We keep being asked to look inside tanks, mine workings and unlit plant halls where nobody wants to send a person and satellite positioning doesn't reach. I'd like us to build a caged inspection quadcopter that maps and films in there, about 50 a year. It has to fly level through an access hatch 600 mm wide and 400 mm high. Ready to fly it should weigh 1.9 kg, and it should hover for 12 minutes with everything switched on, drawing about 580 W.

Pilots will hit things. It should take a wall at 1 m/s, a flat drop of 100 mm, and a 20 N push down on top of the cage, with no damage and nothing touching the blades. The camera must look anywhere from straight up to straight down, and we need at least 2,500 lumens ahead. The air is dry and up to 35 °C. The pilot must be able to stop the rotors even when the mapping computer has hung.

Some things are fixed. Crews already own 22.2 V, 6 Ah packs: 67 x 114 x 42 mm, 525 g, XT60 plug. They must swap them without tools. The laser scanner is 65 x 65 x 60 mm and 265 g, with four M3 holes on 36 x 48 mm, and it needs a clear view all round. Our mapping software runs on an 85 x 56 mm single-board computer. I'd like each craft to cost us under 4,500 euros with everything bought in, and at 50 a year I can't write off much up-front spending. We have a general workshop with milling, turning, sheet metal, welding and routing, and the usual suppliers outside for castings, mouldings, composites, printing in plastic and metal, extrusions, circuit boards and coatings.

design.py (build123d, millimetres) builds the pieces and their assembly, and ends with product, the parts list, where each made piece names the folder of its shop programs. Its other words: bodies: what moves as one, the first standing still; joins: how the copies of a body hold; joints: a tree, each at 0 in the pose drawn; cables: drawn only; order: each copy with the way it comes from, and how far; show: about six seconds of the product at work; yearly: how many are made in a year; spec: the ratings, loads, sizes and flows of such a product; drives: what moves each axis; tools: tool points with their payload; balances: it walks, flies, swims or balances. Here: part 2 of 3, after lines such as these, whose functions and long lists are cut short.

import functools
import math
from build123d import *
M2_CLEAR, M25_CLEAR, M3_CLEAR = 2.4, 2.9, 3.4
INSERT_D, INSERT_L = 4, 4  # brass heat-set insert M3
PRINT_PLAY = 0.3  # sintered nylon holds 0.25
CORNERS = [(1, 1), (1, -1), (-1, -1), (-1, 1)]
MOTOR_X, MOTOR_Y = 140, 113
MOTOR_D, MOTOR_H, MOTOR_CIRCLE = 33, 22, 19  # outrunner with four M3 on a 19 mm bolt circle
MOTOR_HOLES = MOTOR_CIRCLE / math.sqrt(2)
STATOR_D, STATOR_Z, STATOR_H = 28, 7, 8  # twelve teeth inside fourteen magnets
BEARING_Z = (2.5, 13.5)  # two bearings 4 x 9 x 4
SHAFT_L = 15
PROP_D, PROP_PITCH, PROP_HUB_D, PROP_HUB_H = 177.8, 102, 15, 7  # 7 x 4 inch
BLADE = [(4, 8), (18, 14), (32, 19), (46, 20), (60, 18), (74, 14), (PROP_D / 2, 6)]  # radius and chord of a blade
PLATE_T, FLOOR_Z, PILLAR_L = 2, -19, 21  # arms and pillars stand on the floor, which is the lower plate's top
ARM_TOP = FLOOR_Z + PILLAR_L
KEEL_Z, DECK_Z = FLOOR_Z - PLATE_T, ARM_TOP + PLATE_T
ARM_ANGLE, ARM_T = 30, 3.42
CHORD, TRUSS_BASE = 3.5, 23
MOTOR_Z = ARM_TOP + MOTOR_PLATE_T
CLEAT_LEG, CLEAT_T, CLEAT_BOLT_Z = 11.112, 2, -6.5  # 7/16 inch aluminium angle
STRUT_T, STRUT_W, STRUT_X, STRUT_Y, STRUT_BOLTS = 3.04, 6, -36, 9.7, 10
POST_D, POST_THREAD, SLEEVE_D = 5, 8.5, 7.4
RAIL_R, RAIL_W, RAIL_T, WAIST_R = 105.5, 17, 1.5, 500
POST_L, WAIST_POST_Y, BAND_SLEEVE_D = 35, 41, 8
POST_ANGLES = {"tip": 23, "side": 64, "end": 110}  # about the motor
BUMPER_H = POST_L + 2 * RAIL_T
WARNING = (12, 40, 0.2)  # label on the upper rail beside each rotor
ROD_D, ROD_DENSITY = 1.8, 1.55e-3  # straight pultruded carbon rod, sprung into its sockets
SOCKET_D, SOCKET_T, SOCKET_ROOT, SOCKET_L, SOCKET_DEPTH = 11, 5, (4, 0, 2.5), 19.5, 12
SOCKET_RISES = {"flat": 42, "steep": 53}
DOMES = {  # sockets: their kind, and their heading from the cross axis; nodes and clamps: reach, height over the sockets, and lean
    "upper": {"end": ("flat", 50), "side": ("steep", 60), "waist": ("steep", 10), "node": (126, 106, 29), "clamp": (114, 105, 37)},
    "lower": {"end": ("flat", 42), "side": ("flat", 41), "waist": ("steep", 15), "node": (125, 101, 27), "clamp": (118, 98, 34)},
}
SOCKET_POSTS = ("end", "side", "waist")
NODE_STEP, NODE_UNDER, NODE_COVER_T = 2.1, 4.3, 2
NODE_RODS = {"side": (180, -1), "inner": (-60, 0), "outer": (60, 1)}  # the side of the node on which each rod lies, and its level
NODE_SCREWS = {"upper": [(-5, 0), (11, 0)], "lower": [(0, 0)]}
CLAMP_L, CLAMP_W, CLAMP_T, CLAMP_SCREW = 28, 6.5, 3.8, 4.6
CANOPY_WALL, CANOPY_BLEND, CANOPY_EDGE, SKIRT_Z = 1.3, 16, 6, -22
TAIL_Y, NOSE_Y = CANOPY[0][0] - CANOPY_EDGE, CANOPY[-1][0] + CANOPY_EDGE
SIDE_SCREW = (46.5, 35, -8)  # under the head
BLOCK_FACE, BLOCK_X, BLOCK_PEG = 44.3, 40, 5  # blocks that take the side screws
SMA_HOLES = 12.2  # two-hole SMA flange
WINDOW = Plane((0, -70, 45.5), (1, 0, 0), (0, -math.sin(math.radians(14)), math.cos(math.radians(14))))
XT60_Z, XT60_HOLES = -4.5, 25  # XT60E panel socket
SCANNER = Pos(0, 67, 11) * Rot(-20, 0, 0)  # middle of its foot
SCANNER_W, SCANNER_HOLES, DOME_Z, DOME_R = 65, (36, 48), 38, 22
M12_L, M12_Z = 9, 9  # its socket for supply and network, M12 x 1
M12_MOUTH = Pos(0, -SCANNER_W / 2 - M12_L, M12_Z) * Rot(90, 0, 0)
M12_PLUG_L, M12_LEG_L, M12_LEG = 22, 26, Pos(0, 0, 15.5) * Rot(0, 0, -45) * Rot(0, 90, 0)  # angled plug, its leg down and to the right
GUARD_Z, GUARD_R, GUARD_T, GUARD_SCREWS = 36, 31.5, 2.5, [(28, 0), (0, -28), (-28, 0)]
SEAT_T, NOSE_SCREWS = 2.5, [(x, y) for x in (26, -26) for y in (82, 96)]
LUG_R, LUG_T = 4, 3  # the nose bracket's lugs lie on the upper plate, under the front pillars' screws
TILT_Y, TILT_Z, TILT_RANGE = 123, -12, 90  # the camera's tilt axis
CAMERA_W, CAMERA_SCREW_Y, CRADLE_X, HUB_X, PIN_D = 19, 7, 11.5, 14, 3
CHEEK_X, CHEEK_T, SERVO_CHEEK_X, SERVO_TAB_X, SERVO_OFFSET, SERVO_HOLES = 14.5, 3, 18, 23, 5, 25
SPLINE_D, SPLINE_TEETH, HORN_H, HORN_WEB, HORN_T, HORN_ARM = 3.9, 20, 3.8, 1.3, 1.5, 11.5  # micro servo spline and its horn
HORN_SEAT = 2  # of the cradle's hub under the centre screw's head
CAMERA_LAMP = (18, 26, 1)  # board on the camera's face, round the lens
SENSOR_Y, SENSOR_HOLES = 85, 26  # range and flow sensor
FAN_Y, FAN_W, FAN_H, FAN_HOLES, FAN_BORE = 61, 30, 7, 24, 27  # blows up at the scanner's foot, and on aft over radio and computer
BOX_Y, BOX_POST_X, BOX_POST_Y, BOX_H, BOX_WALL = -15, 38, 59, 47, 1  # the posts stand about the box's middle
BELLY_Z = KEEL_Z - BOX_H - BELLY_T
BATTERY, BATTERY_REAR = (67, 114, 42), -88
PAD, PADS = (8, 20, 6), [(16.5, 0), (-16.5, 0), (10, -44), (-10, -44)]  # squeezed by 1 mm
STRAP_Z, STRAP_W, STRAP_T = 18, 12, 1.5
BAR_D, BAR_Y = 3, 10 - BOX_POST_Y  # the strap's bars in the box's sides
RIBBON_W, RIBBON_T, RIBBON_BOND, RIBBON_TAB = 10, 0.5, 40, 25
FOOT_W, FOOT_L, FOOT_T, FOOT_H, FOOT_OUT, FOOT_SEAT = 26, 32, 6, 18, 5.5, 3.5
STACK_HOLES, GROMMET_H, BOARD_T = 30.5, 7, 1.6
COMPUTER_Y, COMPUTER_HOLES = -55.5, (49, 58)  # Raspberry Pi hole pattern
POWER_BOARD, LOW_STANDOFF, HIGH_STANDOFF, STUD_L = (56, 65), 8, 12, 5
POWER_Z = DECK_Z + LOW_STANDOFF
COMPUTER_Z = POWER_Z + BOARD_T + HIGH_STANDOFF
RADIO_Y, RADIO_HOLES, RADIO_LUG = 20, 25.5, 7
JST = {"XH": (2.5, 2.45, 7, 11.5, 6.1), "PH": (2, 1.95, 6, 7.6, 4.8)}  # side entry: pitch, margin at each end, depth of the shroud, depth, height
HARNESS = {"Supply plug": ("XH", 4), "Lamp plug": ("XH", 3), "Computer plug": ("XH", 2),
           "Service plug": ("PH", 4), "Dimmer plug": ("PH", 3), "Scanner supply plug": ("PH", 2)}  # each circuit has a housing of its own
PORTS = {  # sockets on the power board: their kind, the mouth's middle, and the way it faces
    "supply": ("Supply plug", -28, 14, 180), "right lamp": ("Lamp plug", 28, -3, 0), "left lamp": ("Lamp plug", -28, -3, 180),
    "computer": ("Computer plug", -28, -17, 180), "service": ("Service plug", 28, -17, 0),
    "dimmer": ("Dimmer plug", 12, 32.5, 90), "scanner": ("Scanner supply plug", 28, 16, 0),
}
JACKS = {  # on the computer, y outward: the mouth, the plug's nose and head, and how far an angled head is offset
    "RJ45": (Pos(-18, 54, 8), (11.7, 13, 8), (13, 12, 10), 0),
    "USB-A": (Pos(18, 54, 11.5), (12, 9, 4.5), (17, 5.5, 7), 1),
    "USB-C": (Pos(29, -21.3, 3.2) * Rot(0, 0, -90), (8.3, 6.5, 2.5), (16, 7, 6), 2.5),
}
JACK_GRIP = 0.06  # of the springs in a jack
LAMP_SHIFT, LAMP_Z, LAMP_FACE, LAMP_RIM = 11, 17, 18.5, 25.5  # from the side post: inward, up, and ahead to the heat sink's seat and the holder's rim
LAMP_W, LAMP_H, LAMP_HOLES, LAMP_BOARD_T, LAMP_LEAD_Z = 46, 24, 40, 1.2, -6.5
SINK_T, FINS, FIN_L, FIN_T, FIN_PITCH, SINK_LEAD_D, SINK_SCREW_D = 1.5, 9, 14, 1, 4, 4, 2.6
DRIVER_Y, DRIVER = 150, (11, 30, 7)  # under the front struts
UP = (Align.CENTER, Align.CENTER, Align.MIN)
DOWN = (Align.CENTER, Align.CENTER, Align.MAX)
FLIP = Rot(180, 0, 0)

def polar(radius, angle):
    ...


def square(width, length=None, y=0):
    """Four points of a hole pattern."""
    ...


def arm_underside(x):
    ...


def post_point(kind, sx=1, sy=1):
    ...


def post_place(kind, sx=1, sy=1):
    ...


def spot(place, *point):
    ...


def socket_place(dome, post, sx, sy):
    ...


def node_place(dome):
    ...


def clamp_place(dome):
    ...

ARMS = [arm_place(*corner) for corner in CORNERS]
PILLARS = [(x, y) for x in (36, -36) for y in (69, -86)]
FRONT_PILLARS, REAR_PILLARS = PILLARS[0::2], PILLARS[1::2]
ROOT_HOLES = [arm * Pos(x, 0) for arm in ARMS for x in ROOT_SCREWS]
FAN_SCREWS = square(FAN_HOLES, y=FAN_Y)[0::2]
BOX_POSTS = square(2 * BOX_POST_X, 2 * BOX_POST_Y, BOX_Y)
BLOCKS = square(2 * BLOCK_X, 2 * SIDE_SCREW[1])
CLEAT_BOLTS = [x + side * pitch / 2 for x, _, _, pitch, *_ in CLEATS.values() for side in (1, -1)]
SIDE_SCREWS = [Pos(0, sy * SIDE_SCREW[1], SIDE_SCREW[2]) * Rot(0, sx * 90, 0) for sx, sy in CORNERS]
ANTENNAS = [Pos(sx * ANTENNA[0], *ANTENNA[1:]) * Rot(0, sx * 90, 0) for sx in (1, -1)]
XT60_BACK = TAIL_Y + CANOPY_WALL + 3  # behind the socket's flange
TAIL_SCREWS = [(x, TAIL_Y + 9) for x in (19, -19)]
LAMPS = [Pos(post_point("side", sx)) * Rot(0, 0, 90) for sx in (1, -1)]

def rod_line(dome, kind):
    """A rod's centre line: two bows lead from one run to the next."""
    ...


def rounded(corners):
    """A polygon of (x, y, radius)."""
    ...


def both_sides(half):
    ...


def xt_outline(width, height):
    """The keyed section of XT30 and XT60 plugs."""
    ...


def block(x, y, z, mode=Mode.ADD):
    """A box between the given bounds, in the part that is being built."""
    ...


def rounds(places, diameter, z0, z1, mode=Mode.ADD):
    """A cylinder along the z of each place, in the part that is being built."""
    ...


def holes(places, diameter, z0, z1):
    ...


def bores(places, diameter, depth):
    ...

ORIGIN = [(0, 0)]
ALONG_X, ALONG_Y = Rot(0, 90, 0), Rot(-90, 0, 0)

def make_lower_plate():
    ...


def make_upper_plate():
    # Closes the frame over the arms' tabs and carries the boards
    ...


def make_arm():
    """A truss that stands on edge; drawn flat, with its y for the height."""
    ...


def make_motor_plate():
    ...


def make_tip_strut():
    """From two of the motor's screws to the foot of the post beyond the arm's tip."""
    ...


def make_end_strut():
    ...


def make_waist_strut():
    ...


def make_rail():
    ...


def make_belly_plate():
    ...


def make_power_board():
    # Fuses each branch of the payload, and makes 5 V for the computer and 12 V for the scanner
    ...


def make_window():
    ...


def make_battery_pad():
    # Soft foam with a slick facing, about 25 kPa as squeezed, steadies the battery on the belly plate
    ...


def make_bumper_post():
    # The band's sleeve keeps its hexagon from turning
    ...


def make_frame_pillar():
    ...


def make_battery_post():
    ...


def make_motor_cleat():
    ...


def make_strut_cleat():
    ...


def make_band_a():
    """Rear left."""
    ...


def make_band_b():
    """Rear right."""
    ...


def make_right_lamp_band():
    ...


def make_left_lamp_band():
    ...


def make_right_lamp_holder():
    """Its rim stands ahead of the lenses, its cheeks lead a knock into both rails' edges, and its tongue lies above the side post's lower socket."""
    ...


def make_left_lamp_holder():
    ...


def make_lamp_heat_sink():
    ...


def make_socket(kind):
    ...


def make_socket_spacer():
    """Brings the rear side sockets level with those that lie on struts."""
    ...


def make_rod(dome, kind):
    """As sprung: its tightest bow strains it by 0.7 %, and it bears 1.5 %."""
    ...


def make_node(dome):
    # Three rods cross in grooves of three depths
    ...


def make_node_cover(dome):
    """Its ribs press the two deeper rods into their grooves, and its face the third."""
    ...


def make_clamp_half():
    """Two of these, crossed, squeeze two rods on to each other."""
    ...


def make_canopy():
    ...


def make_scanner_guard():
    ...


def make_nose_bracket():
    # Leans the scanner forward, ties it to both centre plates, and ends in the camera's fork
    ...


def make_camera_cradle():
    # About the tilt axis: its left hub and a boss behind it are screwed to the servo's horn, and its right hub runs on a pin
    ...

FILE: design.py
def make_canopy_block():
    # Stands on the lower plate, clocked by its peg; the insert for the side screw goes in from either side
    half, height = BLOCK_FACE - BLOCK_X, SIDE_SCREW[2] - FLOOR_Z
    side = rounded([(-BLOCK_PEG - 2, 0, 0), (4, 0, 0), (4, height + 4, 3.5), (-4, height + 4, 3.5), (-BLOCK_PEG - 2, 2, 0)])
    with BuildPart() as part:
        extrude(Plane.YZ * side, half, both=True)
        rounds([(0, -BLOCK_PEG)], 2, -1.6, 0)
        chamfer(part.edges().sort_by(Axis.Z)[0], 0.3)
        bores(ORIGIN, INSERT_D, INSERT_L + 1.5)
        bores([Pos(-way * half, 0, height) * Rot(0, way * 90, 0) for way in (1, -1)], INSERT_D, half)
    return part.part


def make_tail_bracket():
    # Takes the push of the battery plug
    way = xt_outline(16.6, 9.2)
    wall = both_sides([(23, FLOOR_Z, 0), (23, FLOOR_Z + 7, 2), (17, XT60_Z + 6, 4)])
    with BuildPart() as bracket:
        extrude(Plane.XZ.offset(-XT60_BACK) * wall, -8.5)
        block((-14, 14), (XT60_BACK, XT60_BACK + 9), (FLOOR_Z, FLOOR_Z + 7), Mode.SUBTRACT)
        extrude(Plane.XZ.offset(-XT60_BACK) * Pos(0, XT60_Z) * way, -9, mode=Mode.SUBTRACT)
        bores([Pos(side * XT60_HOLES / 2, XT60_BACK, XT60_Z) * ALONG_Y for side in (1, -1)], INSERT_D, 9)
        bores([(x, y, FLOOR_Z) for x, y in TAIL_SCREWS], INSERT_D, INSERT_L + 1.5)
    return bracket.part


def make_battery_box():
    """Three walls on four post sleeves, open at the rear."""
    posts, top = square(2 * BOX_POST_X, 2 * BOX_POST_Y), BOX_H - 2.5
    stop, lane = BATTERY_REAR + BATTERY[1] - BOX_Y, BOX_POST_X - SLEEVE_D / 2
    guides = [rounded([(side * BOX_POST_X, stop, 0), (side * lane, stop, 0), (side * lane, stop - 8, 3), (side * BOX_POST_X, stop - 16, 0)]) for side in (1, -1)]
    with BuildPart() as box:
        for side in (1, -1):
            block((side * BOX_POST_X - BOX_WALL / 2, side * BOX_POST_X + BOX_WALL / 2), (-BOX_POST_Y, BOX_POST_Y), (0, top))
            block((side * 18, side * (18 + BOX_WALL)), (stop, BOX_POST_Y + 2), (0, top))
        block((-BOX_POST_X, BOX_POST_X), (stop, stop + BOX_WALL), (0, top))  # a ribbed bulkhead stops the battery on its whole face
        for guide in guides:  # ramps centre its front end
            extrude(Pos(0, 0, 8) * guide, 12)
        block((-BOX_POST_X, BOX_POST_X), (BOX_POST_Y + 2, BOX_POST_Y + 2 + BOX_WALL), (0, top))
        block((-BOX_POST_X - 1, BOX_POST_X + 1), (-BOX_POST_Y, BAR_Y + BAR_D / 2 + 2.5), (STRAP_Z - 0.5, STRAP_Z + STRAP_W + 0.5), Mode.SUBTRACT)
        for side in (1, -1):  # the strap's bars, on ribs that leave the outside to the feet
            rounds([(side * BOX_POST_X, BAR_Y)], BAR_D, STRAP_Z - 0.5, top)
            block((side * (BOX_POST_X - BAR_D / 2), side * BOX_POST_X), (BAR_Y - BAR_D / 2, BAR_Y + BAR_D / 2), (0, STRAP_Z - 0.5))
        rounds(posts, SLEEVE_D, 0, BOX_H - PRINT_PLAY)
        bores([Pos(x, y, BOX_H - PRINT_PLAY) * FLIP for x, y in posts], POST_D + 0.5, BOX_H)
    return box.part


@functools.cache
def make_foot_a():
    inner_x, inner_y, room = FOOT_OUT - FOOT_W, FOOT_OUT + 2 - FOOT_L, 3.9
    plan = rounded([(inner_x, inner_y, 10), (FOOT_OUT, inner_y, 4), (FOOT_OUT, FOOT_OUT + 2, 5), (inner_x, FOOT_OUT + 2, 4)])
    corner = rounded([(-40, -40, 0), (room, -40, 0), (room, room, 3.5), (-3, room, 0), (-3, 20, 0), (-40, 20, 0)])
    with BuildPart() as foot:
        extrude(Pos(0, 0, -FOOT_T) * plan, FOOT_T + FOOT_H)
        fillet(foot.edges().group_by(Axis.Z)[0], 3)
        extrude(corner, FOOT_H, mode=Mode.SUBTRACT)
        block((BOX_WALL / 2 + 0.2, room + 0.1), (inner_y + 3, -6), (0, FOOT_H))  # bears on the box's side
        for k in range(3):
            block((-7.5 - 4.5 * k, -5.5 - 4.5 * k), (inner_y, FOOT_L), (-FOOT_T, 1.8 - FOOT_T), Mode.SUBTRACT)
            block((FOOT_OUT - 2, FOOT_OUT + 1), (-9.2 - 4.5 * k, -7.2 - 4.5 * k), (-FOOT_T, FOOT_H), Mode.SUBTRACT)
        holes(ORIGIN, M3_CLEAR, -FOOT_T, 0)
        holes(ORIGIN, 6.4, -FOOT_T, -FOOT_SEAT)
    return foot.part


def make_foot_b():
    other = make_foot_a()
    with BuildPart() as foot:
        add(other)
        mirror(about=Plane.XZ, mode=Mode.REPLACE)
    return foot.part


# ---------------------------------------------------------------- bought units

def make_motor_stator():
    with BuildPart() as stator:
        with BuildSketch():
            Circle(11)
            for turn in (45, -45):
                SlotCenterToCenter(MOTOR_CIRCLE, 7, rotation=turn)
            with Locations((-11, 0)):  # the leads' outlet
                Rectangle(10, 6)
        extrude(amount=4)
        rounds(ORIGIN, 11.5, 4, BEARING_Z[1] + 4)
        with BuildSketch(Plane.XY.offset(STATOR_Z)):
            Circle(STATOR_D / 2)
            Circle(STATOR_D / 2 - 1, mode=Mode.SUBTRACT)
            with PolarLocations(STATOR_D / 2, 12, 15):
                Rectangle(4, 1.6, mode=Mode.SUBTRACT)
            with PolarLocations(10, 12):
                Rectangle(7, 2)
            Circle(7.5)
        extrude(amount=STATOR_H)
        holes(ORIGIN, 8, 0, MOTOR_H)
        holes(ORIGIN, 9, 0, BEARING_Z[0] + 4)
        holes(ORIGIN, 9, BEARING_Z[1], MOTOR_H)
        holes(square(MOTOR_HOLES), 3, 0, 4)
    return stator.part


def make_motor_winding():
    with BuildPart() as winding:
        with PolarLocations(10.2, 12):
            block((-2.4, 2.4), (-2, 2), (STATOR_Z - 1.6, STATOR_Z + STATOR_H + 1.6))
            block((-3, 3), (-1, 1), (STATOR_Z, STATOR_Z + STATOR_H), Mode.SUBTRACT)
        with BuildSketch(Plane.XY.offset(STATOR_Z - 2.2)):  # the links between the coils
            Circle(10)
            Circle(8.5, mode=Mode.SUBTRACT)
        extrude(amount=1)
    return winding.part


def make_motor_bell():
    r = MOTOR_D / 2
    with BuildPart() as bell:
        with BuildSketch(Plane.XZ):
            Polygon((0, 1), (2.8, 1), (2.8, BEARING_Z[0]), (2, BEARING_Z[0]), (2, BEARING_Z[1] + 4), (2.8, BEARING_Z[1] + 4), (2.8, 18.5), (6, 19.8),
                    (r - 1, 17), (r - 1, 4.5), (r, 4.5), (r, 17.5), (r - 2, 19.6), (8, MOTOR_H), (2.5, MOTOR_H),
                    (2.5, MOTOR_H + SHAFT_L - 0.5), (2, MOTOR_H + SHAFT_L), (0, MOTOR_H + SHAFT_L), align=None)
        revolve(axis=Axis.Z)
        with PolarLocations(STATOR_D / 2, 14):  # magnets
            block((0.25, 1.7), (-2.4, 2.4), (STATOR_Z, STATOR_Z + STATOR_H))
        holes([polar(11.3, 60 * k) for k in range(6)], 5.6, 16.5, MOTOR_H)
    return bell.part


def make_motor_bearing():
    """Size 684, shielded."""
    with BuildPart() as bearing:
        rounds(ORIGIN, 9, 0, 4)
        holes(ORIGIN, 4.06, 0, 4)
        with BuildSketch(Plane.XY, Plane.XY.offset(3.7)):
            Circle(3.9)
            Circle(2.8, mode=Mode.SUBTRACT)
        extrude(amount=0.3, mode=Mode.SUBTRACT)
    return bearing.part


def make_propeller(hand):
    """Two blades; hand 1 lifts when it turns anticlockwise seen from above."""
    with BuildPart() as propeller:
        Cylinder(PROP_HUB_D / 2, PROP_HUB_H, align=UP)
        for turn in (0, 180):
            for radius, chord in BLADE:
                angle, thick = min(math.degrees(math.atan(PROP_PITCH / (2 * math.pi * radius))), 26), 2.6 - radius / 50
                with BuildSketch(Rot(0, 0, turn) * Pos(radius, 0, PROP_HUB_H / 2) * Rot(hand * angle, 0, 0) * Plane.YZ.location):
                    with BuildLine():
                        ThreePointArc((-chord / 2, 0), (0, 0.8 * thick), (chord / 2, 0))
                        ThreePointArc((chord / 2, 0), (0, -0.2 * thick), (-chord / 2, 0))
                    make_face()
            loft()
        holes(ORIGIN, 5.1, 0, PROP_HUB_H)
    return propeller.part


def make_scanner():
    with BuildPart() as scanner:
        with BuildSketch():
            RectangleRounded(SCANNER_W, SCANNER_W, 9)
        extrude(amount=24)
        chamfer(scanner.edges().group_by(Axis.Z)[-1], 4)
        with Locations(*[(sx * SCANNER_W / 2, y) for sx in (1, -1) for y in range(-20, 21, 5)]):  # cooling ribs
            block((-2, 2), (-1.2, 1.2), (3, 18), Mode.SUBTRACT)
        rounds(ORIGIN, 2 * DOME_R + 1, 24, DOME_Z)
        rounds([M12_MOUTH], 12, -M12_L, 0)
        holes(square(*SCANNER_HOLES), 3, 0, 5)
    return scanner.part


def make_scanner_plug():
    """Angled M12 plug, about the socket's mouth."""
    with BuildPart() as plug:
        rounds(ORIGIN, 15, 2 - M12_L, 4)
        with PolarLocations(7.5, 16):  # knurled coupling nut
            block((-0.4, 0.4), (-0.5, 0.5), (3 - M12_L, 3), Mode.SUBTRACT)
        rounds(ORIGIN, 13, 4, M12_PLUG_L)
        chamfer(plug.edges().sort_by(Axis.Z)[-1], 1)
        with Locations(M12_LEG):
            Cone(5.4, 3.8, M12_LEG_L, align=UP)
        holes(ORIGIN, 12, 2 - M12_L, 0)
    return plug.part


def make_scanner_window():
    with BuildPart() as dome:
        Sphere(DOME_R, arc_size1=0, align=UP)
    return dome.part


def make_camera():
    half = CAMERA_W / 2
    with BuildPart() as camera:
        block((-half, half), (-9, 10), (-half, half))
        fillet(camera.edges().filter_by(Axis.Y), 2)
        rounds([ALONG_Y], 12, 10, 14)
        rounds([ALONG_Y], 14, 14, 19)
        holes([ALONG_Y], 10, 18.4, 19)
        holes([Pos(side * half, CAMERA_SCREW_Y) * ALONG_X for side in (1, -1)], 2, -5, 5)
    return camera.part


def make_camera_lamp():
    """About the tilt axis; it slips over the lens."""
    width, height, thick = CAMERA_LAMP
    with BuildPart() as lamp:
        with BuildSketch(Plane.XZ.offset(-10)):
            RectangleRounded(width, height, 2)
            Circle(7.2, mode=Mode.SUBTRACT)
        extrude(amount=-thick)
        with Locations(*[(x, 0, z) for x in (5, -5) for z in (10.8, -10.8)]):  # light-emitting diodes
            block((-1.5, 1.5), (10 + thick, 10.7 + thick), (-1, 1))
    return lamp.part


def make_servo_case():
    """About the tilt axis."""
    with BuildPart() as servo:
        block((SERVO_TAB_X - 4, SERVO_TAB_X + 14), (-4.3, 4.3), (SERVO_OFFSET - 10, SERVO_OFFSET + 10))
        fillet(servo.edges().filter_by(Axis.X), 1)
        block((SERVO_TAB_X, SERVO_TAB_X + 1.5), (-3.3, 3.3), (SERVO_OFFSET - 15, SERVO_OFFSET + 15))
        rounds([ALONG_X], 8, SERVO_CHEEK_X + 0.2, SERVO_TAB_X)
        holes([ALONG_X], SPLINE_D + 0.1, SERVO_CHEEK_X, SERVO_TAB_X + 3)
        holes([Pos(SERVO_TAB_X, 0, SERVO_OFFSET + side * SERVO_HOLES / 2) * ALONG_X for side in (1, -1)], 2.5, 0, 1.5)
    return servo.part


def spline():
    teeth = [polar(SPLINE_D / 2 - 0.25 * (k % 2), 180 * k / SPLINE_TEETH) for k in range(2 * SPLINE_TEETH)]
    return Plane.YZ.offset(HUB_X + HORN_WEB) * rounded([(p.X, p.Y, 0) for p in teeth])


def make_servo_output():
    teeth = spline()
    with BuildPart() as output:
        extrude(teeth, HORN_H - HORN_WEB)
        rounds([ALONG_X], SPLINE_D, HUB_X + HORN_H, SERVO_TAB_X + 2.9)
        holes([ALONG_X], 2, HUB_X + HORN_WEB, HUB_X + HORN_WEB + 4)
    return output.part


def make_servo_horn():
    teeth = spline()
    with BuildPart() as horn:
        with BuildSketch(Plane.YZ.offset(HUB_X)):
            SlotCenterPoint((HORN_ARM / 2, 0), (HORN_ARM, 0), 4.6)
        extrude(amount=HORN_T)
        rounds([ALONG_X], 7, HUB_X, HUB_X + HORN_H)
        extrude(teeth, HORN_H, mode=Mode.SUBTRACT)
        holes([ALONG_X, Pos(0, HORN_ARM) * ALONG_X], 2.2, HUB_X, HUB_X + HORN_T)
    return horn.part


def make_fan():
    """Blows along z."""
    with BuildPart() as fan:
        with BuildSketch():
            RectangleRounded(FAN_W, FAN_W, 3)
            Circle(FAN_BORE / 2, mode=Mode.SUBTRACT)
        extrude(amount=FAN_H)
        rounds(ORIGIN, 14, 0.5, FAN_H)
        with PolarLocations(0, 4):  # spokes
            block((6, FAN_W / 2), (-0.8, 0.8), (FAN_H - 1, FAN_H))
        with Locations(*[Rot(0, 0, 360 * k / 7) * Pos(0, 0, 3) * Rot(35, 0, 0) for k in range(7)]):  # blades
            block((6, FAN_BORE / 2 - 1), (-3, 3), (-0.3, 0.3))
        holes(square(FAN_HOLES), 3.2, 0, FAN_H)
    return fan.part


def stack_board(width, length):
    with BuildSketch(mode=Mode.PRIVATE) as sketch:
        RectangleRounded(width, length, 3)
        with Locations(*square(STACK_HOLES)):
            Circle(2, mode=Mode.SUBTRACT)
    return sketch.sketch


def make_speed_controller():
    board = stack_board(44, 44)
    with BuildPart() as esc:
        extrude(board, BOARD_T)
        with GridLocations(8, 7, 4, 3):  # transistors on both sides
            block((-3, 3), (-2.5, 2.5), (-1, BOARD_T + 1))
        block((-5, 5), (17, 22), (BOARD_T, BOARD_T + 3))  # signal socket
    return esc.part


def make_flight_controller():
    board = stack_board(38, 38)
    with BuildPart() as fc:
        extrude(board, BOARD_T)
        block((-7, 7), (-7, 7), (BOARD_T, BOARD_T + 1.4))
        with PolarLocations(16.5, 4):  # sockets
            block((-2.5, 2.5), (-8, 8), (BOARD_T, BOARD_T + 3))
    return fc.part


def make_grommet():
    with BuildPart() as grommet:
        rounds(ORIGIN, 4, 0, GROMMET_H)
        rounds(ORIGIN, 6, 0, (GROMMET_H - BOARD_T) / 2)
        rounds(ORIGIN, 6, (GROMMET_H + BOARD_T) / 2, GROMMET_H)
        holes(ORIGIN, 3.1, 0, GROMMET_H)
    return grommet.part


def make_capacitor():
    """Lies behind the speed controller, its legs on the battery pads."""
    with BuildPart() as capacitor:
        rounds([ALONG_Y], 10, -20, 0)
        fillet(capacitor.edges().filter_by(GeomType.CIRCLE), 0.8)
        for side in (1, -1):
            block((side * 2.1, side * 2.9), (0, 7), (-0.7, 0.1))
    return capacitor.part


def make_computer():
    """About the middle of its holes."""
    with BuildPart() as computer:
        with BuildSketch():
            with Locations((0, 10)):
                RectangleRounded(56, 85, 3)
        extrude(amount=BOARD_T)
        block((-18, 18), (-19, 21), (BOARD_T, 12))  # heat sink
        with GridLocations(4, 1, 8, 1):
            block((-1.3, 1.3), (-19, 21), (5, 12), Mode.SUBTRACT)
        for x in (-18, 0, 18):  # network and USB sockets
            block((x - 7.5, x + 7.5), (35, 54), (BOARD_T, 15))
        block((-27, -22), (-24, 24), (BOARD_T, BOARD_T + 8.5))  # pin header, not used
        with Locations(JACKS["USB-C"][0]):
            block((-4.6, 4.6), (-7.5, 0), (-1.7, 1.7))
        for mouth, (width, depth, height), *_ in JACKS.values():
            with Locations(mouth):
                Box(width, depth, height - JACK_GRIP, align=(Align.CENTER, Align.MAX, Align.CENTER), mode=Mode.SUBTRACT)
        holes(square(*COMPUTER_HOLES), 2.75, 0, BOARD_T)
    return computer.part


def make_moulded_plug(kind):
    """About its jack's mouth."""
    _, nose, head, shift = JACKS[kind]
    with BuildPart() as plug:
        with Locations((shift, 0)):
            Box(*head, align=(Align.CENTER, Align.MIN, Align.CENTER))
        fillet(plug.edges().filter_by(Axis.Y), 1.5)
        Box(*nose, align=(Align.CENTER, Align.MAX, Align.CENTER))
    return plug.part


def make_radio():
    with BuildPart() as radio:
        with BuildSketch():
            RectangleRounded(32, 32, 3)
        extrude(amount=9)
        with GridLocations(3, 1, 7, 1):
            block((-0.8, 0.8), (-16, 16), (7, 9), Mode.SUBTRACT)
        holes(square(RADIO_HOLES), 9, RADIO_LUG, 9)
        holes(square(RADIO_HOLES), M2_CLEAR, 0, RADIO_LUG)
    return radio.part


def make_flow_sensor():
    with BuildPart() as sensor:
        block((-15.5, 15.5), (-8, 8), (0, 6))
        rounds([(5, 0), (-5, 0)], 7, -PLATE_T, 0)
        holes([(side * SENSOR_HOLES / 2, 0) for side in (1, -1)], 2, 0, 5)
    return sensor.part


def make_antenna_socket():
    with BuildPart() as socket:
        with BuildSketch():
            SlotOverall(17, 6)
        extrude(amount=1.5)
        rounds(ORIGIN, 4, -6, 0)
        rounds(ORIGIN, 6.35, 1.5, 9)  # SMA, 1/4-36
        holes([(side * SMA_HOLES / 2, 0) for side in (1, -1)], M2_CLEAR, 0, 1.5)
    return socket.part


def make_antenna():
    with BuildPart() as antenna:
        with BuildSketch(Plane.XZ):
            Polygon((0, 4), (4.2, 4), (4.2, 11), (7, 14), (7, 26), (0, 26), align=None)
        revolve(axis=Axis.Z)
        fillet(antenna.edges().sort_by(Axis.Z)[-1], 2.5)
        holes(ORIGIN, 6.35, 4, 9)
    return antenna.part


def make_battery():
    with BuildPart() as battery:
        Box(*BATTERY, align=(Align.CENTER, Align.MIN, Align.MIN))
        fillet(battery.edges(), 3)
    return battery.part


def make_battery_strap():
    # A hook-and-loop band across the battery's rear end: it runs outside the rear posts to the box's bars, and opens in its middle
    bars = [(side * BOX_POST_X, BOX_Y + BAR_Y) for side in (1, -1)]
    inside = both_sides([(BATTERY[0] / 2 - 1.5, BATTERY_REAR, 3), (BOX_POST_X + SLEEVE_D / 2 + 0.3, BOX_Y - BOX_POST_Y - 0.9, SLEEVE_D / 2),
                         (BOX_POST_X + BAR_D / 2, BOX_Y + BAR_Y + 0.2, 0)])
    outside = offset(inside, STRAP_T)
    with BuildPart() as strap:
        extrude(outside, STRAP_W)
        extrude(inside, STRAP_W, mode=Mode.SUBTRACT)
        block((-BATTERY[0], BATTERY[0]), (BOX_Y + BAR_Y, 0), (0, STRAP_W), Mode.SUBTRACT)
        rounds(bars, BAR_D + 2 * STRAP_T, 0, STRAP_W)
        holes(bars, BAR_D, 0, STRAP_W)
    return strap.part


def make_pull_ribbon():
    # Bonded on the battery's top; it draws the battery out, so that nobody pulls the leads
    tip = polar(RIBBON_TAB, 195)
    side = rounded([(RIBBON_BOND, 0, 0), (RIBBON_BOND, RIBBON_T, 0), (0, RIBBON_T, 5), (tip.X, tip.Y + RIBBON_T, 0), (tip.X, tip.Y, 0), (0, 0, 5)])
    with BuildPart() as ribbon:
        extrude(Plane.YZ * side, RIBBON_W / 2, both=True)
    return ribbon.part


def make_battery_socket():
    """XT60E-M, along y from the face of its flange."""
    body, mouth = xt_outline(16.2, 8.8), xt_outline(14, 7)
    with BuildPart() as socket:
        with BuildSketch(Plane.XZ):
            RectangleRounded(32, 12, 4)
        extrude(amount=-3)
        extrude(Plane.XZ * body, -13)
        extrude(Plane.XZ * mouth, -7.5, mode=Mode.SUBTRACT)
        rounds([Pos(side * 3.6, 0) * ALONG_Y for side in (1, -1)], 3.5, 1, 16)
        holes([Pos(side * XT60_HOLES / 2, 0) * ALONG_Y for side in (1, -1)], M3_CLEAR, 0, 3)
    return socket.part


def make_battery_plug():
    grip, nose = xt_outline(15.8, 8.4), xt_outline(13.8, 6.8)
    with BuildPart() as plug:
        extrude(Plane.XZ * grip, 16)
        extrude(Plane.XZ * nose, -7)
        with Locations(*[(0, y, z) for y in (-5, -8, -11) for z in (4.2, -4.2)]):
            Box(9, 1.4, 1, mode=Mode.SUBTRACT)
        holes([Pos(side * 3.6, 0) * ALONG_Y for side in (1, -1)], 3.5, 0, 7)
    return plug.part


def make_service_socket():
    """XT30, on edge."""
    body = xt_outline(10.2, 5.2)
    with BuildPart() as socket:
        extrude(Plane.XZ * Rot(0, 0, -90) * body, -12.5)
        holes([Pos(0, 12.5, side * 2.5) * ALONG_Y for side in (1, -1)], 2, -6, 0)
    return socket.part


def make_balance_plug():
    """JST XH, seven ways at 2.5 mm."""
    with BuildPart() as plug:
        block((-7.5, 0), (-2, 2), (-9.9, 9.9))
        block((-1, 0), (-2, 3.5), (-10.6, 10.6))
        with Locations(*[(-7.5, 0, 2.5 * k) for k in range(-3, 4)]):
            Box(8, 1.2, 1.2, mode=Mode.SUBTRACT)
    return plug.part


def make_harness_plug(name):
    """JST side-entry socket with its plug in, the mouth at the origin."""
    series, ways = HARNESS[name]
    pitch, margin, shroud, depth, height = JST[series]
    half = (ways - 1) * pitch / 2 + margin
    with BuildPart() as plug:
        block((-shroud, 0), (-half, half), (0, height))
        block((0, 2.5), (0.3 - half, half - 0.3), (1, height - 0.9))
        for side in (1, -1):
            block((-depth, -shroud), (side * (half - 1), side * half), (0, height - 2))
        with GridLocations(1, pitch, 1, ways):
            block((-(depth + shroud) / 2, -shroud), (-0.3, 0.3), (0, height - 2.5))
    return plug.part


def make_lamp():
    """Its leads come out of its back."""
    with BuildPart() as lamp:
        with BuildSketch(Plane.YZ):
            RectangleRounded(LAMP_W, LAMP_H - 5, 2)
        extrude(amount=LAMP_BOARD_T)
        with BuildSketch(Plane.YZ):
            RectangleRounded(33, 15, 3)
        extrude(amount=2.2)
        with Locations(*[Pos(2.2, y, z) * ALONG_X for y in (-12, -4, 4, 12) for z in (3.5, -3.5)]):  # lenses
            Sphere(1.7, arc_size1=0, align=UP)
        holes([Pos(0, side * LAMP_HOLES / 2) * ALONG_X for side in (1, -1)], SINK_SCREW_D, 0, LAMP_BOARD_T)
    return lamp.part


def make_lamp_driver():
    with BuildPart() as driver:
        Box(*DRIVER, align=DOWN)
        fillet(driver.edges(), 2)
    return driver.part


def make_warning_label():
    """Fly clear of bars and cables; keep hands away until the rotors stand."""
    with BuildPart() as label:
        with BuildSketch():
            RectangleRounded(*WARNING[:2], 1.5)
        extrude(amount=WARNING[2])
    return label.part


def make_wire_wrap():
    """Tape round a rear arm and its motor wires."""
    x0, x1, top = -67, -54, ARM_TOP + 4.4
    loops = [rounded([(x0, arm_underside(x0) - t, 0), (x1, arm_underside(x1) - t, 0), (x1, top + t, 0), (x0, top + t, 0)]) for t in (0.6, 0)]
    with BuildPart() as wrap:
        extrude(Plane.XZ * loops[0], ARM_T / 2 + 0.6, both=True)
        fillet([e for e in wrap.edges() if x0 + 1 < e.center().X < x1 - 1], 1)
        extrude(Plane.XZ * loops[1], ARM_T / 2, both=True, mode=Mode.SUBTRACT)
    return wrap.part


def make_cable_tie():
    """Round an arm's upper chord and its motor wires."""
    half, low, high = ARM_T / 2, ARM_TOP - CHORD, ARM_TOP + 4.4
    with BuildPart() as tie:
        block((-1.2, 1.2), (-half - 0.8, half + 0.8), (low - 0.8, high + 0.8))
        block((-2, 2), (half, half + 3), (high - 4, high))
        block((-2, 2), (-half, half), (low, high), Mode.SUBTRACT)
    return tie.part


# ---------------------------------------------------------------- standard parts

def hex_socket(across_flats, top, depth):
    with BuildSketch(Plane.XY.offset(top), mode=Mode.PRIVATE) as sketch:
        RegularPolygon(across_flats / 2, 6, major_radius=False)
    extrude(sketch.sketch, -depth, mode=Mode.SUBTRACT)


@functools.cache
def button_screw(d, length):
    """ISO 7380."""
    head, height, key = {2.5: (4.7, 1.4, 1.5), 3: (5.7, 1.65, 2)}[d]
    with BuildPart() as screw:
        with BuildSketch(Plane.XZ):
            with BuildLine():
                Polyline((0.62 * key, height), (0, height), (0, -length), (d / 2 - 0.3, -length), (d / 2, 0.3 - length), (d / 2, 0), (head / 2, 0), (head / 2, 0.25))
                RadiusArc((head / 2, 0.25), (0.62 * key, height), -head / 2)
            make_face()
        revolve(axis=Axis.Z)
        hex_socket(key, height, 1)
    return screw.part


@functools.cache
def cap_screw(length):
    """ISO 4762, M2."""
    with BuildPart() as screw:
        rounds(ORIGIN, 3.8, 0, 2)
        rounds(ORIGIN, 2, -length, 0)
        hex_socket(1.5, 2, 1.1)
    return screw.part


@functools.cache
def tapping_screw(length):
    with BuildPart() as screw:
        with BuildSketch(Plane.XZ):
            Polygon((0, -length), (0.2, -length), (1.1, 1.8 - length), (1.1, 0), (2.1, 0), (2.1, 1.1), (1.4, 1.8), (0, 1.8), align=None)
        revolve(axis=Axis.Z)
        with PolarLocations(0, 2, angular_range=180):
            block((-1.1, 1.1), (-0.25, 0.25), (0.9, 1.8), Mode.SUBTRACT)
    return screw.part


@functools.cache
def lock_nut(d):
    """ISO 10511."""
    across, hexagon, height = {2: (4, 1.6, 2.2), 3: (5.5, 2.4, 4), 5: (8, 4.7, 6.2)}[d]
    with BuildPart() as nut:
        with BuildSketch():
            RegularPolygon(across / 2, 6, major_radius=False)
        extrude(amount=hexagon)
        with Locations((0, 0, hexagon)):
            Cone(0.47 * across, 0.4 * across, height - hexagon, align=UP)
        holes(ORIGIN, d, 0, height)
    return nut.part


@functools.cache
def make_insert():
    with BuildPart() as insert:
        rounds(ORIGIN, INSERT_D, -INSERT_L, 0)
        holes(ORIGIN, 3, -INSERT_L, 0)
    return insert.part


def make_pivot_pin():
    with BuildPart() as pin:
        rounds(ORIGIN, PIN_D, 0, 8)
        chamfer(pin.edges().filter_by(GeomType.CIRCLE), 0.3)
    return pin.part


def standoff(length, stud=0):
    """M2.5, 5 mm across flats: tapped through, or with a stud below."""
    with BuildPart() as part:
        with BuildSketch():
            RegularPolygon(2.5, 6, major_radius=False)
        extrude(amount=length)
        holes(ORIGIN, 2.5, length - 6 if stud else 0, length)
        if stud:
            rounds(ORIGIN, 2.5, -stud, 0)
    return part.part


# ---------------------------------------------------------------- assembly

LIFT = 124.2  # the cage's lowest point stands on the floor
TURNS = [Rot(0, 0, 0), Rot(0, 0, 180)]
HANDS = [sx * sy for sx, sy in CORNERS]
MOTORS = [arm * Pos(0, 0, MOTOR_Z) for arm in ARMS]
STRUTS = [arm * (Pos(0, 0, -STRUT_T) if hand > 0 else FLIP) for arm, hand in zip(ARMS, HANDS)]
STRUT_SCREWS = [arm * Pos(STRUT_X + x, y) for arm in ARMS for x, y in square(STRUT_BOLTS, 2 * STRUT_Y)]
CLEAT_SEAT = Pos(0, ARM_T / 2, ARM_TOP) * Rot(0, 180, 0)
CLEAT_SCREWS = [arm * Pos(x, 0, CLEAT_BOLT_Z) * Rot(hand * 90, 0, 0) for arm, hand in zip(ARMS, HANDS) for x in CLEAT_BOLTS]  # heads on the tip strut's side
DOME_PLACES = {"upper": Pos(0, 0, BUMPER_H), "lower": Pos(0, 0, -STRUT_T) * Rot(0, 180, 0)}
HALVES = {dome: [place * turn for turn in TURNS] for dome, place in DOME_PLACES.items()}
SOCKETS = {(dome, kind, sx, sy): place * socket_place(dome, kind, sx, sy) for dome, place in DOME_PLACES.items() for kind in SOCKET_POSTS for sx, sy in CORNERS}
SOCKETS_OF = {kind: [key for key in SOCKETS if DOMES[key[0]][key[1]][0] == kind] for kind in SOCKET_RISES}
LAMP_SEATS = [place * Pos(LAMP_FACE, sx * LAMP_SHIFT, LAMP_Z) for place, sx in zip(LAMPS, (1, -1))]
NODES = {dome: [half * node_place(dome) for half in HALVES[dome]] for dome in DOMES}
NODE_BOLTS = [node * Pos(*p) for dome in DOMES for node in NODES[dome] for p in NODE_SCREWS[dome]]
CLAMPS = [half * clamp_place(dome) for dome in DOMES for half in HALVES[dome]]
CLAMP_BOLTS = [clamp * Pos(side * CLAMP_SCREW, side * CLAMP_SCREW) for clamp in CLAMPS for side in (1, -1)]
TAIL_BOLTS = [Pos(side * XT60_HOLES / 2, 0, XT60_Z) * Rot(90, 0, 0) for side in (1, -1)]
ANTENNA_BOLTS = [place * Pos(side * SMA_HOLES / 2, 0) for place in ANTENNAS for side in (1, -1)]
BRACKET_SCREWS = BLOCKS + TAIL_SCREWS + NOSE_SCREWS
STANDOFFS = square(*COMPUTER_HOLES, COMPUTER_Y)
TILT = Pos(0, TILT_Y, TILT_Z)
SERVO_PLACE = TILT * Rot(0, 0, 180)
XT60 = Pos(0, TAIL_Y + CANOPY_WALL, XT60_Z)
ESC_Z = FLOOR_Z + (GROMMET_H - BOARD_T) / 2
BALANCE_PLUG = Pos(31, -121, -46) * Rot(0, 0, 65) * Rot(10, 0, 0)
SERVICE_SOCKET = Pos(BOX_POST_X + BOX_WALL / 2 + 2.6, 22, SKIRT_Z - 0.5) * Rot(-90, 0, 0)  # its mouth looks down

DRIVER_X = post_point("end").X
COMPUTER = Pos(0, COMPUTER_Y, COMPUTER_Z)
PORT_PLACES = {name: Pos(x, y + COMPUTER_Y, POWER_Z + BOARD_T) * Rot(0, 0, facing) for name, (_, x, y, facing) in PORTS.items()}

if __name__ == "__main__":
    arm, motor_plate, rail = make_arm(), make_motor_plate(), make_rail()
    end_strut, waist_strut, tip_strut = make_end_strut(), make_waist_strut(), make_tip_strut()
    motor_cleat, strut_cleat, canopy_block = make_motor_cleat(), make_strut_cleat(), make_canopy_block()
    bumper_post, frame_pillar, battery_post = make_bumper_post(), make_frame_pillar(), make_battery_post()
    flat_socket, steep_socket, clamp_half = make_socket("flat"), make_socket("steep"), make_clamp_half()
    stator, winding, bearing, bell = make_motor_stator(), make_motor_winding(), make_motor_bearing(), make_motor_bell()
    grommet = make_grommet()
    assembly = Compound(children=[
        Pos(0, 0, KEEL_Z) * make_lower_plate(),  # Lower plate-1
        Pos(0, 0, ARM_TOP) * make_upper_plate(),  # Upper plate-1
        *[Pos(x, y, FLOOR_Z) * frame_pillar for x, y in PILLARS],  # Frame pillar
        *[place * Pos(0, ARM_T / 2) * Rot(90, 0, 0) * arm for place in ARMS],  # Arm
        *[place * Pos(0, 0, ARM_TOP) * motor_plate for place in ARMS],  # Motor plate
        *[place * turn * CLEAT_SEAT * motor_cleat for place in ARMS for turn in TURNS],  # Motor cleat
        *[place * Pos(STRUT_X, 0) * turn * CLEAT_SEAT * strut_cleat for place in ARMS for turn in TURNS],  # Strut cleat
        *[place * end_strut for place in STRUTS],  # End strut
        *[place * waist_strut for place in STRUTS],  # Waist strut
        *[place * tip_strut for place in STRUTS],  # Tip strut
        *[place * stator for place in MOTORS],  # Motor stator
        *[place * winding for place in MOTORS],  # Motor winding
        *[place * Pos(0, 0, z) * bearing for place in MOTORS for z in BEARING_Z],  # Motor bearing
        *[place * bell for place in MOTORS],  # Motor bell
        *[place * Pos(0, 0, MOTOR_H) * make_propeller(1) for place in MOTORS[0::2]],  # Propeller CCW
        *[place * Pos(0, 0, MOTOR_H) * Rot(0, 0, 75) * make_propeller(-1) for place in MOTORS[1::2]],  # Propeller CW
        *[place * Pos(0, 0, MOTOR_H + PROP_HUB_H) * lock_nut(5) for place in MOTORS],  # Propeller nut
        *[Pos(0, 0, z) * turn * rail for z in (0, RAIL_T + POST_L) for turn in TURNS],  # Bumper rail
        *[post_place(kind, *corner) * Pos(0, 0, RAIL_T) * bumper_post for kind in (*POST_ANGLES, "waist") for corner in CORNERS],  # Bumper post
        ARMS[2] * make_band_a(),  # Bumper band A-1
        ARMS[1] * make_band_b(),  # Bumper band B-1
        ARMS[0] * make_right_lamp_band(),  # Right lamp band-1
        ARMS[3] * make_left_lamp_band(),  # Left lamp band-1
        *[Pos(sx * (MOTOR_X + RAIL_R - 1), sy * MOTOR_Y, BUMPER_H) * make_warning_label() for sx, sy in CORNERS],  # Warning label
        *[SOCKETS[key] * flat_socket for key in SOCKETS_OF["flat"]],  # Flat rod socket
        *[SOCKETS[key] * steep_socket for key in SOCKETS_OF["steep"]],  # Steep rod socket
        *[SOCKETS["lower", "side", sx, -1] * Pos(0, 0, -STRUT_T) * make_socket_spacer() for sx in (1, -1)],  # Socket spacer
        *[half * make_rod("upper", "inner") for half in HALVES["upper"]],  # Upper inner rod
        *[half * make_rod("upper", "outer") for half in HALVES["upper"]],  # Upper outer rod
        *[half * make_rod("upper", "side") for half in HALVES["upper"]],  # Upper side rod
        *[half * make_rod("lower", "inner") for half in HALVES["lower"]],  # Lower inner rod
        *[half * make_rod("lower", "outer") for half in HALVES["lower"]],  # Lower outer rod
        *[half * make_rod("lower", "side") for half in HALVES["lower"]],  # Lower side rod
        *[place * make_node("upper") for place in NODES["upper"]],  # Upper node
        *[place * make_node_cover("upper") for place in NODES["upper"]],  # Upper node cover
        *[place * make_node("lower") for place in NODES["lower"]],  # Lower node
        *[place * make_node_cover("lower") for place in NODES["lower"]],  # Lower node cover
        *[place * turn * clamp_half for place in CLAMPS for turn in (Rot(0, 0, 0), Rot(0, 0, 90) * FLIP)],  # Clamp half
        make_canopy(),  # Canopy-1
        WINDOW.location * make_window(),  # Canopy window-1
        *[Pos(x, y, FLOOR_Z) * TURNS[y < 0] * canopy_block for x, y in BLOCKS],  # Canopy block
        make_tail_bracket(),  # Tail bracket-1
        make_nose_bracket(),  # Nose bracket-1
        SCANNER * make_scanner(),  # Laser scanner-1
        SCANNER * Pos(0, 0, DOME_Z) * make_scanner_window(),  # Scanner window-1
        SCANNER * M12_MOUTH * make_scanner_plug(),  # Scanner plug-1
        SCANNER * Pos(0, 0, GUARD_Z) * make_scanner_guard(),  # Dome guard-1
        TILT * make_camera_cradle(),  # Camera cradle-1
        TILT * make_camera(),  # Camera-1
        TILT * make_camera_lamp(),  # Camera lamp-1
        SERVO_PLACE * make_servo_case(),  # Servo case-1
        SERVO_PLACE * make_servo_output(),  # Servo output-1
        SERVO_PLACE * make_servo_horn(),  # Servo horn-1
        SERVO_PLACE * Pos(-CHEEK_X - 3.9, 0) * ALONG_X * make_pivot_pin(),  # Pivot pin-1
        *[Pos(x, y, KEEL_Z - BOX_H) * battery_post for x, y in BOX_POSTS],  # Battery post
        Pos(0, BOX_Y, KEEL_Z - BOX_H) * make_battery_box(),  # Battery box-1
        Pos(0, BOX_Y, BELLY_Z) * make_belly_plate(),  # Belly plate-1
        *[Pos(x, y, BELLY_Z) * TURNS[x < 0] * make_foot_a() for x, y in BOX_POSTS[0::2]],  # Foot A
        *[Pos(x, y, BELLY_Z) * TURNS[x < 0] * make_foot_b() for x, y in BOX_POSTS[1::2]],  # Foot B
        *[Pos(x, y, KEEL_Z) * FLIP * make_battery_pad() for x, y in PADS],  # Battery pad
        Pos(0, BATTERY_REAR, KEEL_Z - BOX_H) * make_battery(),  # Battery-1
        Pos(0, BATTERY_REAR + 3, KEEL_Z - BOX_H + BATTERY[2]) * make_pull_ribbon(),  # Pull ribbon-1
        Pos(0, 0, KEEL_Z - BOX_H + STRAP_Z) * make_battery_strap(),  # Battery strap-1
        XT60 * make_battery_socket(),  # Battery socket-1
        XT60 * make_battery_plug(),  # Battery plug-1
        BALANCE_PLUG * make_balance_plug(),  # Balance plug-1
        SERVICE_SOCKET * make_service_socket(),  # Service socket-1
        Pos(0, 0, ESC_Z) * make_speed_controller(),  # Speed controller-1
        Pos(0, 0, ESC_Z + GROMMET_H) * make_flight_controller(),  # Flight controller-1
        *[Pos(x, y, FLOOR_Z + z) * grommet for z in (0, GROMMET_H) for x, y in square(STACK_HOLES)],  # Grommet
        Pos(0, -25, FLOOR_Z + 5) * make_capacitor(),  # Capacitor-1
        Pos(0, COMPUTER_Y, POWER_Z) * make_power_board(),  # Power board-1
        PORT_PLACES["supply"] * make_harness_plug("Supply plug"),  # Supply plug-1
        *[PORT_PLACES[f"{side} lamp"] * make_harness_plug("Lamp plug") for side in ("right", "left")],  # Lamp plug
        PORT_PLACES["computer"] * make_harness_plug("Computer plug"),  # Computer plug-1
        PORT_PLACES["service"] * make_harness_plug("Service plug"),  # Service plug-1
        PORT_PLACES["dimmer"] * make_harness_plug("Dimmer plug"),  # Dimmer plug-1
        PORT_PLACES["scanner"] * make_harness_plug("Scanner supply plug"),  # Scanner supply plug-1
        COMPUTER * make_computer(),  # Computer-1
        COMPUTER * JACKS["RJ45"][0] * make_moulded_plug("RJ45"),  # RJ45 plug-1
        COMPUTER * JACKS["USB-A"][0] * make_moulded_plug("USB-A"),  # USB-A plug-1
        COMPUTER * JACKS["USB-C"][0] * make_moulded_plug("USB-C"),  # USB-C plug-1
        *[Pos(x, y, DECK_Z) * standoff(LOW_STANDOFF) for x, y in STANDOFFS],  # Low standoff
        *[Pos(x, y, POWER_Z + BOARD_T) * standoff(HIGH_STANDOFF, STUD_L) for x, y in STANDOFFS],  # High standoff
        Pos(0, RADIO_Y, DECK_Z) * make_radio(),  # Radio-1
        Pos(0, SENSOR_Y, FLOOR_Z) * make_flow_sensor(),  # Flow sensor-1
        Pos(0, FAN_Y, FLOOR_Z) * make_fan(),  # Fan-1
        *[place * make_antenna_socket() for place in ANTENNAS],  # Antenna socket
        *[place * make_antenna() for place in ANTENNAS],  # Antenna
        LAMPS[0] * make_right_lamp_holder(),  # Right lamp holder-1
        LAMPS[1] * make_left_lamp_holder(),  # Left lamp holder-1
        *[place * make_lamp_heat_sink() for place in LAMP_SEATS],  # Lamp heat sink
        *[place * Pos(SINK_T, 0) * make_lamp() for place in LAMP_SEATS],  # Lamp
        *[Pos(sx * DRIVER_X, DRIVER_Y, -STRUT_T) * make_lamp_driver() for sx in (1, -1)],  # Lamp driver
        *[place * make_wire_wrap() for place in ARMS[1:3]],  # Wire wrap
        *[place * Pos(x, 0) * make_cable_tie() for place in ARMS[0::3] for x in (-80, -54)],  # Cable tie
        *[Pos(x, y, KEEL_Z) * FLIP * button_screw(3, 8) for x, y in PILLARS],  # Pillar screw
        *[Pos(x, y, DECK_Z) * button_screw(3, 8) for x, y in REAR_PILLARS],  # Pillar screw
        *[Pos(x, y, DECK_Z + LUG_T) * button_screw(3, 12) for x, y in FRONT_PILLARS],  # Long pillar screw
        *[Pos(x, y, FLOOR_Z) * button_screw(3, 8) for x, y in BOX_POSTS],  # Pillar screw
        *[Pos(x, y, BELLY_Z - FOOT_SEAT) * FLIP * button_screw(3, 12) for x, y in BOX_POSTS],  # Foot screw
        *[place * face * cap_screw(6) for face in (Pos(0, 0, KEEL_Z) * FLIP, Pos(0, 0, DECK_Z)) for place in ROOT_HOLES],  # Root screw
        *[place * Pos(0, 0, ARM_T / 2 + CLEAT_T) * cap_screw(10) for place in CLEAT_SCREWS],  # Cleat screw
        *[place * FLIP * Pos(0, 0, ARM_T / 2 + CLEAT_T) * lock_nut(2) for place in CLEAT_SCREWS],  # Cleat nut
        *[place * FLIP * Pos(0, 0, STRUT_T) * cap_screw(8) for place in STRUT_SCREWS],  # Strut screw
        *[place * Pos(0, 0, ARM_TOP) * lock_nut(2) for place in STRUT_SCREWS],  # Strut nut
        *[place * Pos(side * MOTOR_HOLES / 2, hand * MOTOR_HOLES / 2) * FLIP * button_screw(3, 8) for place, hand in zip(ARMS, HANDS) for side in (1, -1)],  # Motor screw
        *[place * Pos(side * MOTOR_HOLES / 2, -hand * MOTOR_HOLES / 2, -STRUT_T) * FLIP * button_screw(3, 12) for place, hand in zip(ARMS, HANDS) for side in (1, -1)],  # Long motor screw
        *[place * Pos(post_point("tip", *corner)) * button_screw(3, 8) for place in DOME_PLACES.values() for corner in CORNERS],  # Rail screw
        *[place * Pos(0, 0, SOCKET_T) * button_screw(3, 14) for place in SOCKETS.values()],  # Cage screw
        *[place * Pos(0, 0, NODE_STEP + ROD_D / 2 + NODE_COVER_T) * cap_screw(12) for place in NODE_BOLTS],  # Node screw
        *[place * FLIP * Pos(0, 0, NODE_UNDER) * lock_nut(2) for place in NODE_BOLTS],  # Node nut
        *[place * Pos(0, 0, CLAMP_T) * cap_screw(16) for place in CLAMP_BOLTS[:4]],  # Upper clamp screw
        *[place * Pos(0, 0, CLAMP_T) * cap_screw(12) for place in CLAMP_BOLTS[4:]],  # Lower clamp screw
        *[place * FLIP * Pos(0, 0, CLAMP_T) * lock_nut(2) for place in CLAMP_BOLTS],  # Clamp nut
        *[Pos(x, y, FLOOR_Z) * FLIP * make_insert() for x, y in BRACKET_SCREWS],  # Insert
        *[place * Pos(0, 0, BLOCK_FACE) * make_insert() for place in SIDE_SCREWS],  # Insert
        *[place * Pos(0, 0, -XT60_BACK) * make_insert() for place in TAIL_BOLTS],  # Insert
        *[Pos(x, y, KEEL_Z) * FLIP * button_screw(3, 6) for x, y in BRACKET_SCREWS],  # Bracket screw
        *[place * Pos(0, 0, SIDE_SCREW[0]) * button_screw(3, 6) for place in SIDE_SCREWS],  # Canopy screw
        *[place * Pos(0, 0, -TAIL_Y) * button_screw(3, 8) for place in TAIL_BOLTS],  # Tail screw
        *[Pos(x, y, KEEL_Z) * FLIP * button_screw(3, 20) for x, y in square(STACK_HOLES)],  # Stack screw
        *[Pos(x, y, FLOOR_Z + 2 * GROMMET_H) * lock_nut(3) for x, y in square(STACK_HOLES)],  # Stack nut
        *[Pos(x, y, ARM_TOP) * FLIP * button_screw(2.5, 6) for x, y in STANDOFFS],  # Board screw
        *[Pos(x, y, COMPUTER_Z + BOARD_T) * button_screw(2.5, 6) for x, y in STANDOFFS],  # Board screw
        *[SCANNER * Pos(x, y, -SEAT_T) * FLIP * button_screw(3, 6) for x, y in square(*SCANNER_HOLES)],  # Seat screw
        *[SCANNER * Pos(x, y, GUARD_Z + GUARD_T) * tapping_screw(9.5) for x, y in GUARD_SCREWS],  # Guard screw
        *[SERVO_PLACE * Pos(SERVO_TAB_X + 1.5, 0, SERVO_OFFSET + side * SERVO_HOLES / 2) * ALONG_X * tapping_screw(6.5) for side in (1, -1)],  # Servo screw
        SERVO_PLACE * Pos(HUB_X + HORN_T, HORN_ARM) * ALONG_X * tapping_screw(6.5),  # Horn screw-1
        SERVO_PLACE * Pos(HUB_X - HORN_SEAT, 0) * ALONG_X * FLIP * cap_screw(6),  # Spline screw-1
        *[Pos(x, y, KEEL_Z) * FLIP * button_screw(3, 16) for x, y in FAN_SCREWS],  # Fan screw
        *[Pos(x, y, FLOOR_Z + FAN_H) * lock_nut(3) for x, y in FAN_SCREWS],  # Fan nut
        *[place * Pos(SINK_T + LAMP_BOARD_T, side * LAMP_HOLES / 2) * ALONG_X * tapping_screw(9.5) for place in LAMP_SEATS for side in (1, -1)],  # Lamp screw
        *[Pos(x, y, DECK_Z + RADIO_LUG) * cap_screw(12) for x, y in square(RADIO_HOLES, y=RADIO_Y)],  # Radio screw
        *[Pos(x, y, ARM_TOP) * FLIP * lock_nut(2) for x, y in square(RADIO_HOLES, y=RADIO_Y)],  # Radio nut
        *[Pos(side * SENSOR_HOLES / 2, SENSOR_Y, KEEL_Z) * FLIP * cap_screw(6) for side in (1, -1)],  # Module screw
        *[TILT * Pos(side * CRADLE_X, CAMERA_SCREW_Y) * Rot(0, side * 90, 0) * cap_screw(6) for side in (1, -1)],  # Camera screw
        *[place * Pos(0, 0, 1.5) * cap_screw(8) for place in ANTENNA_BOLTS],  # Flange screw
        *[place * FLIP * Pos(0, 0, 2.5) * lock_nut(2) for place in ANTENNA_BOLTS],  # Flange nut
    ])
    assembly.locate(Pos(0, 0, LIFT))


# ---------------------------------------------------------------- product

def world(place, *point):
    return list(spot(Pos(0, 0, LIFT) * place, *point))


def way(place, *direction):
    return list((spot(place, *direction) - place.position).normalized())


def copies(name, last, first=1):
    return [f"{name}-{k}" for k in range(first, last + 1)]


def share(name, count, k):
    """The k-th set of so many copies."""
    return copies(name, count * (k + 1), count * k + 1)


def put(names, direction=None, travel=30):
    step = {"put": [names] if isinstance(names, str) else names}
    return step | {"from": direction, "travel": travel} if direction else step


def aside(name, steps, direction, travel):
    return [{"group": name, "steps": steps}, put(f"@{name}", direction, travel)]


def tapped(d, pitch, mouths, depth):
    return [{"male": False, "d": d, "pitch": pitch, "from": list(Vector(p)), "to": list(Vector(p) + Vector(depth))} for p in mouths]


def made(material, finish, *names):
    return {name: {"folder": name.lower().replace(" ", "_"), "material": material, "finish": finish} for name in names}


def standard(size, *names, finish="blackened steel"):
    return {name: {"bought": size, "finish": finish} for name in names}


def unit(name, finish, grams, **more):
    return {"bought": name, "finish": finish, "grams": grams, **more}


ABOVE, BELOW, RIGHT, LEFT, AHEAD, BEHIND = [0, 0, 1], [0, 0, -1], [1, 0, 0], [-1, 0, 0], [0, 1, 0], [0, -1, 0]
ROTORS = ["front right rotor", "rear right rotor", "rear left rotor", "front left rotor"]
MOTOR = "brushless outrunner motor 2808, 1300 rpm/V, 6S, 35 A, sensorless, with two ball bearings 4 x 9 x 4"
SERVO = "micro servo 5 V, 0.12 N m, metal gears and potentiometer, 180 degrees"
ANODISED = "#26272a anodised aluminium"
LIDAR = "360 degree 3D laser scanner, 65 x 65 x 60, 9 to 27 V, 6.5 W"
RODS = {f"{dome.capitalize()} {kind} rod": round(rod_line(dome, kind).length) for dome in DOMES for kind in NODE_RODS}
BANDS = ["Right lamp band", "Bumper band B", "Bumper band A", "Left lamp band"]

PIECES = {
    **made("phenolic laminate", "#26272a plastic", "Lower plate", "Upper plate", "Motor plate"),
    **made("phenolic laminate", "#55575b plastic", "Bumper rail", "Belly plate"),
    **made("aluminium 7075-T6", ANODISED, "Arm", "End strut", "Waist strut", "Tip strut"),
    **made("PA12", "black plastic", *BANDS, "Flat rod socket", "Steep rod socket", "Socket spacer",
           "Upper node", "Upper node cover", "Lower node", "Lower node cover", "Clamp half", "Canopy", "Canopy block", "Tail bracket", "Nose bracket", "Dome guard",
           "Camera cradle", "Battery box", "Foot A", "Foot B", "Right lamp holder", "Left lamp holder"),
    **made("aluminium 6061-T6", ANODISED, "Frame pillar", "Battery post", "Motor cleat", "Strut cleat"),
    **made("aluminium 6061-T6", "#c0281e anodised aluminium", "Bumper post"),
    **made("aluminium 6063-T6", ANODISED, "Lamp heat sink"),
    **made("PC", "#d9dcdc plastic", "Canopy window"),
    **made("foam", "black rubber", "Battery pad"),
    **made("FR4", "green plastic", "Power board"),
    **{name: unit(f"pultruded carbon fibre rod {ROD_D} x {length}", "black plastic", round(ROD_DENSITY * math.pi * ROD_D ** 2 / 4 * length, 1), flexible=True)
       for name, length in RODS.items()},
    "Motor stator": unit(MOTOR, "blackened steel", 17, threads=tapped(3, 0.5, square(MOTOR_HOLES), (0, 0, 4))),
    "Motor winding": unit(MOTOR, "copper", 10),
    "Motor bearing": unit(MOTOR, "stainless steel", 1),
    "Motor bell": unit(MOTOR, "black paint", 19, threads=[{"male": True, "d": 5, "pitch": 0.8, "from": [0, 0, MOTOR_H + SHAFT_L], "to": [0, 0, MOTOR_H + 5]}]),
    "Propeller CCW": unit("propeller 7 x 4, two blades, CCW", "#303134 plastic", 6, material="PA6-GF30"),
    "Propeller CW": unit("propeller 7 x 4, two blades, CW", "#303134 plastic", 6, material="PA6-GF30"),
    "Laser scanner": unit(LIDAR, "dark grey paint", 235, threads=[
        *tapped(3, 0.5, square(*SCANNER_HOLES), (0, 0, 5)),
        {"male": True, "d": 12, "pitch": 1, "from": list(M12_MOUTH.position), "to": list(spot(M12_MOUTH, 0, 0, 1 - M12_L))}]),
    "Scanner plug": unit("angled M12 plug, 12 ways, moulded on the scanner's lead", "black plastic", 16, threads=tapped(12, 1, [(0, 0, 2 - M12_L)], (0, 0, M12_L - 2))),
    "Scanner window": unit(LIDAR, "#14504c plastic", 30),
    "Camera": unit("micro video camera 19 x 19, 5 V, 1 W", "black plastic", 9,
                   threads=[hole for side in (1, -1) for hole in tapped(2, 0.4, [(side * CAMERA_W / 2, CAMERA_SCREW_Y)], (-side * 5, 0, 0))]),
    "Camera lamp": unit("LED ring lamp on aluminium board 18 x 26, 5 V, 0.5 W, 70 lm", "#fff4d8 plastic", 1),
    "Servo case": unit(SERVO, "dark grey plastic", 5),
    "Servo output": unit(SERVO, "brass", 1, threads=tapped(2, 0.4, [(HUB_X + HORN_WEB, 0)], (4, 0, 0))),
    "Servo horn": unit(f"servo horn, one arm, {SPLINE_TEETH} teeth", "black plastic", 0.2, material="PA6"),
    "Fan": unit(f"fan {FAN_W} x {FAN_W} x {FAN_H}, 5 V 0.7 W, 6 m3/h", "black plastic", 5),
    "Battery": unit("semi-solid lithium polymer battery 6S, 22.2 V, 6 Ah, 60 A, 90 A for 10 s, with protection board and thermistor", "black plastic", 525),
    "Battery strap": unit("hook-and-loop battery strap 12 mm", "black fabric", 4, material="fabric"),
    "Pull ribbon": unit("polyester ribbon 10 mm", "black fabric", 0.2, material="fabric"),
    "Battery socket": unit("XT60E-M panel socket, 60 A", "#e8a818 plastic", 5),
    "Battery plug": unit("XT60 plug, 60 A", "#e8a818 plastic", 4),
    "Balance plug": unit("JST XH plug, 7 ways", "white plastic", 1),
    "Service socket": unit("XT30 socket, 15 A", "#e8d040 plastic", 1),
    "Speed controller": unit("four-in-one brushless speed controller, 6S, 4 x 45 A", "#1c3050 plastic", 15),
    "Flight controller": unit("flight controller with inertial unit, barometer, and converters of 5 V 2 A and 12 V 2 A", "#1f6f5c plastic", 8),
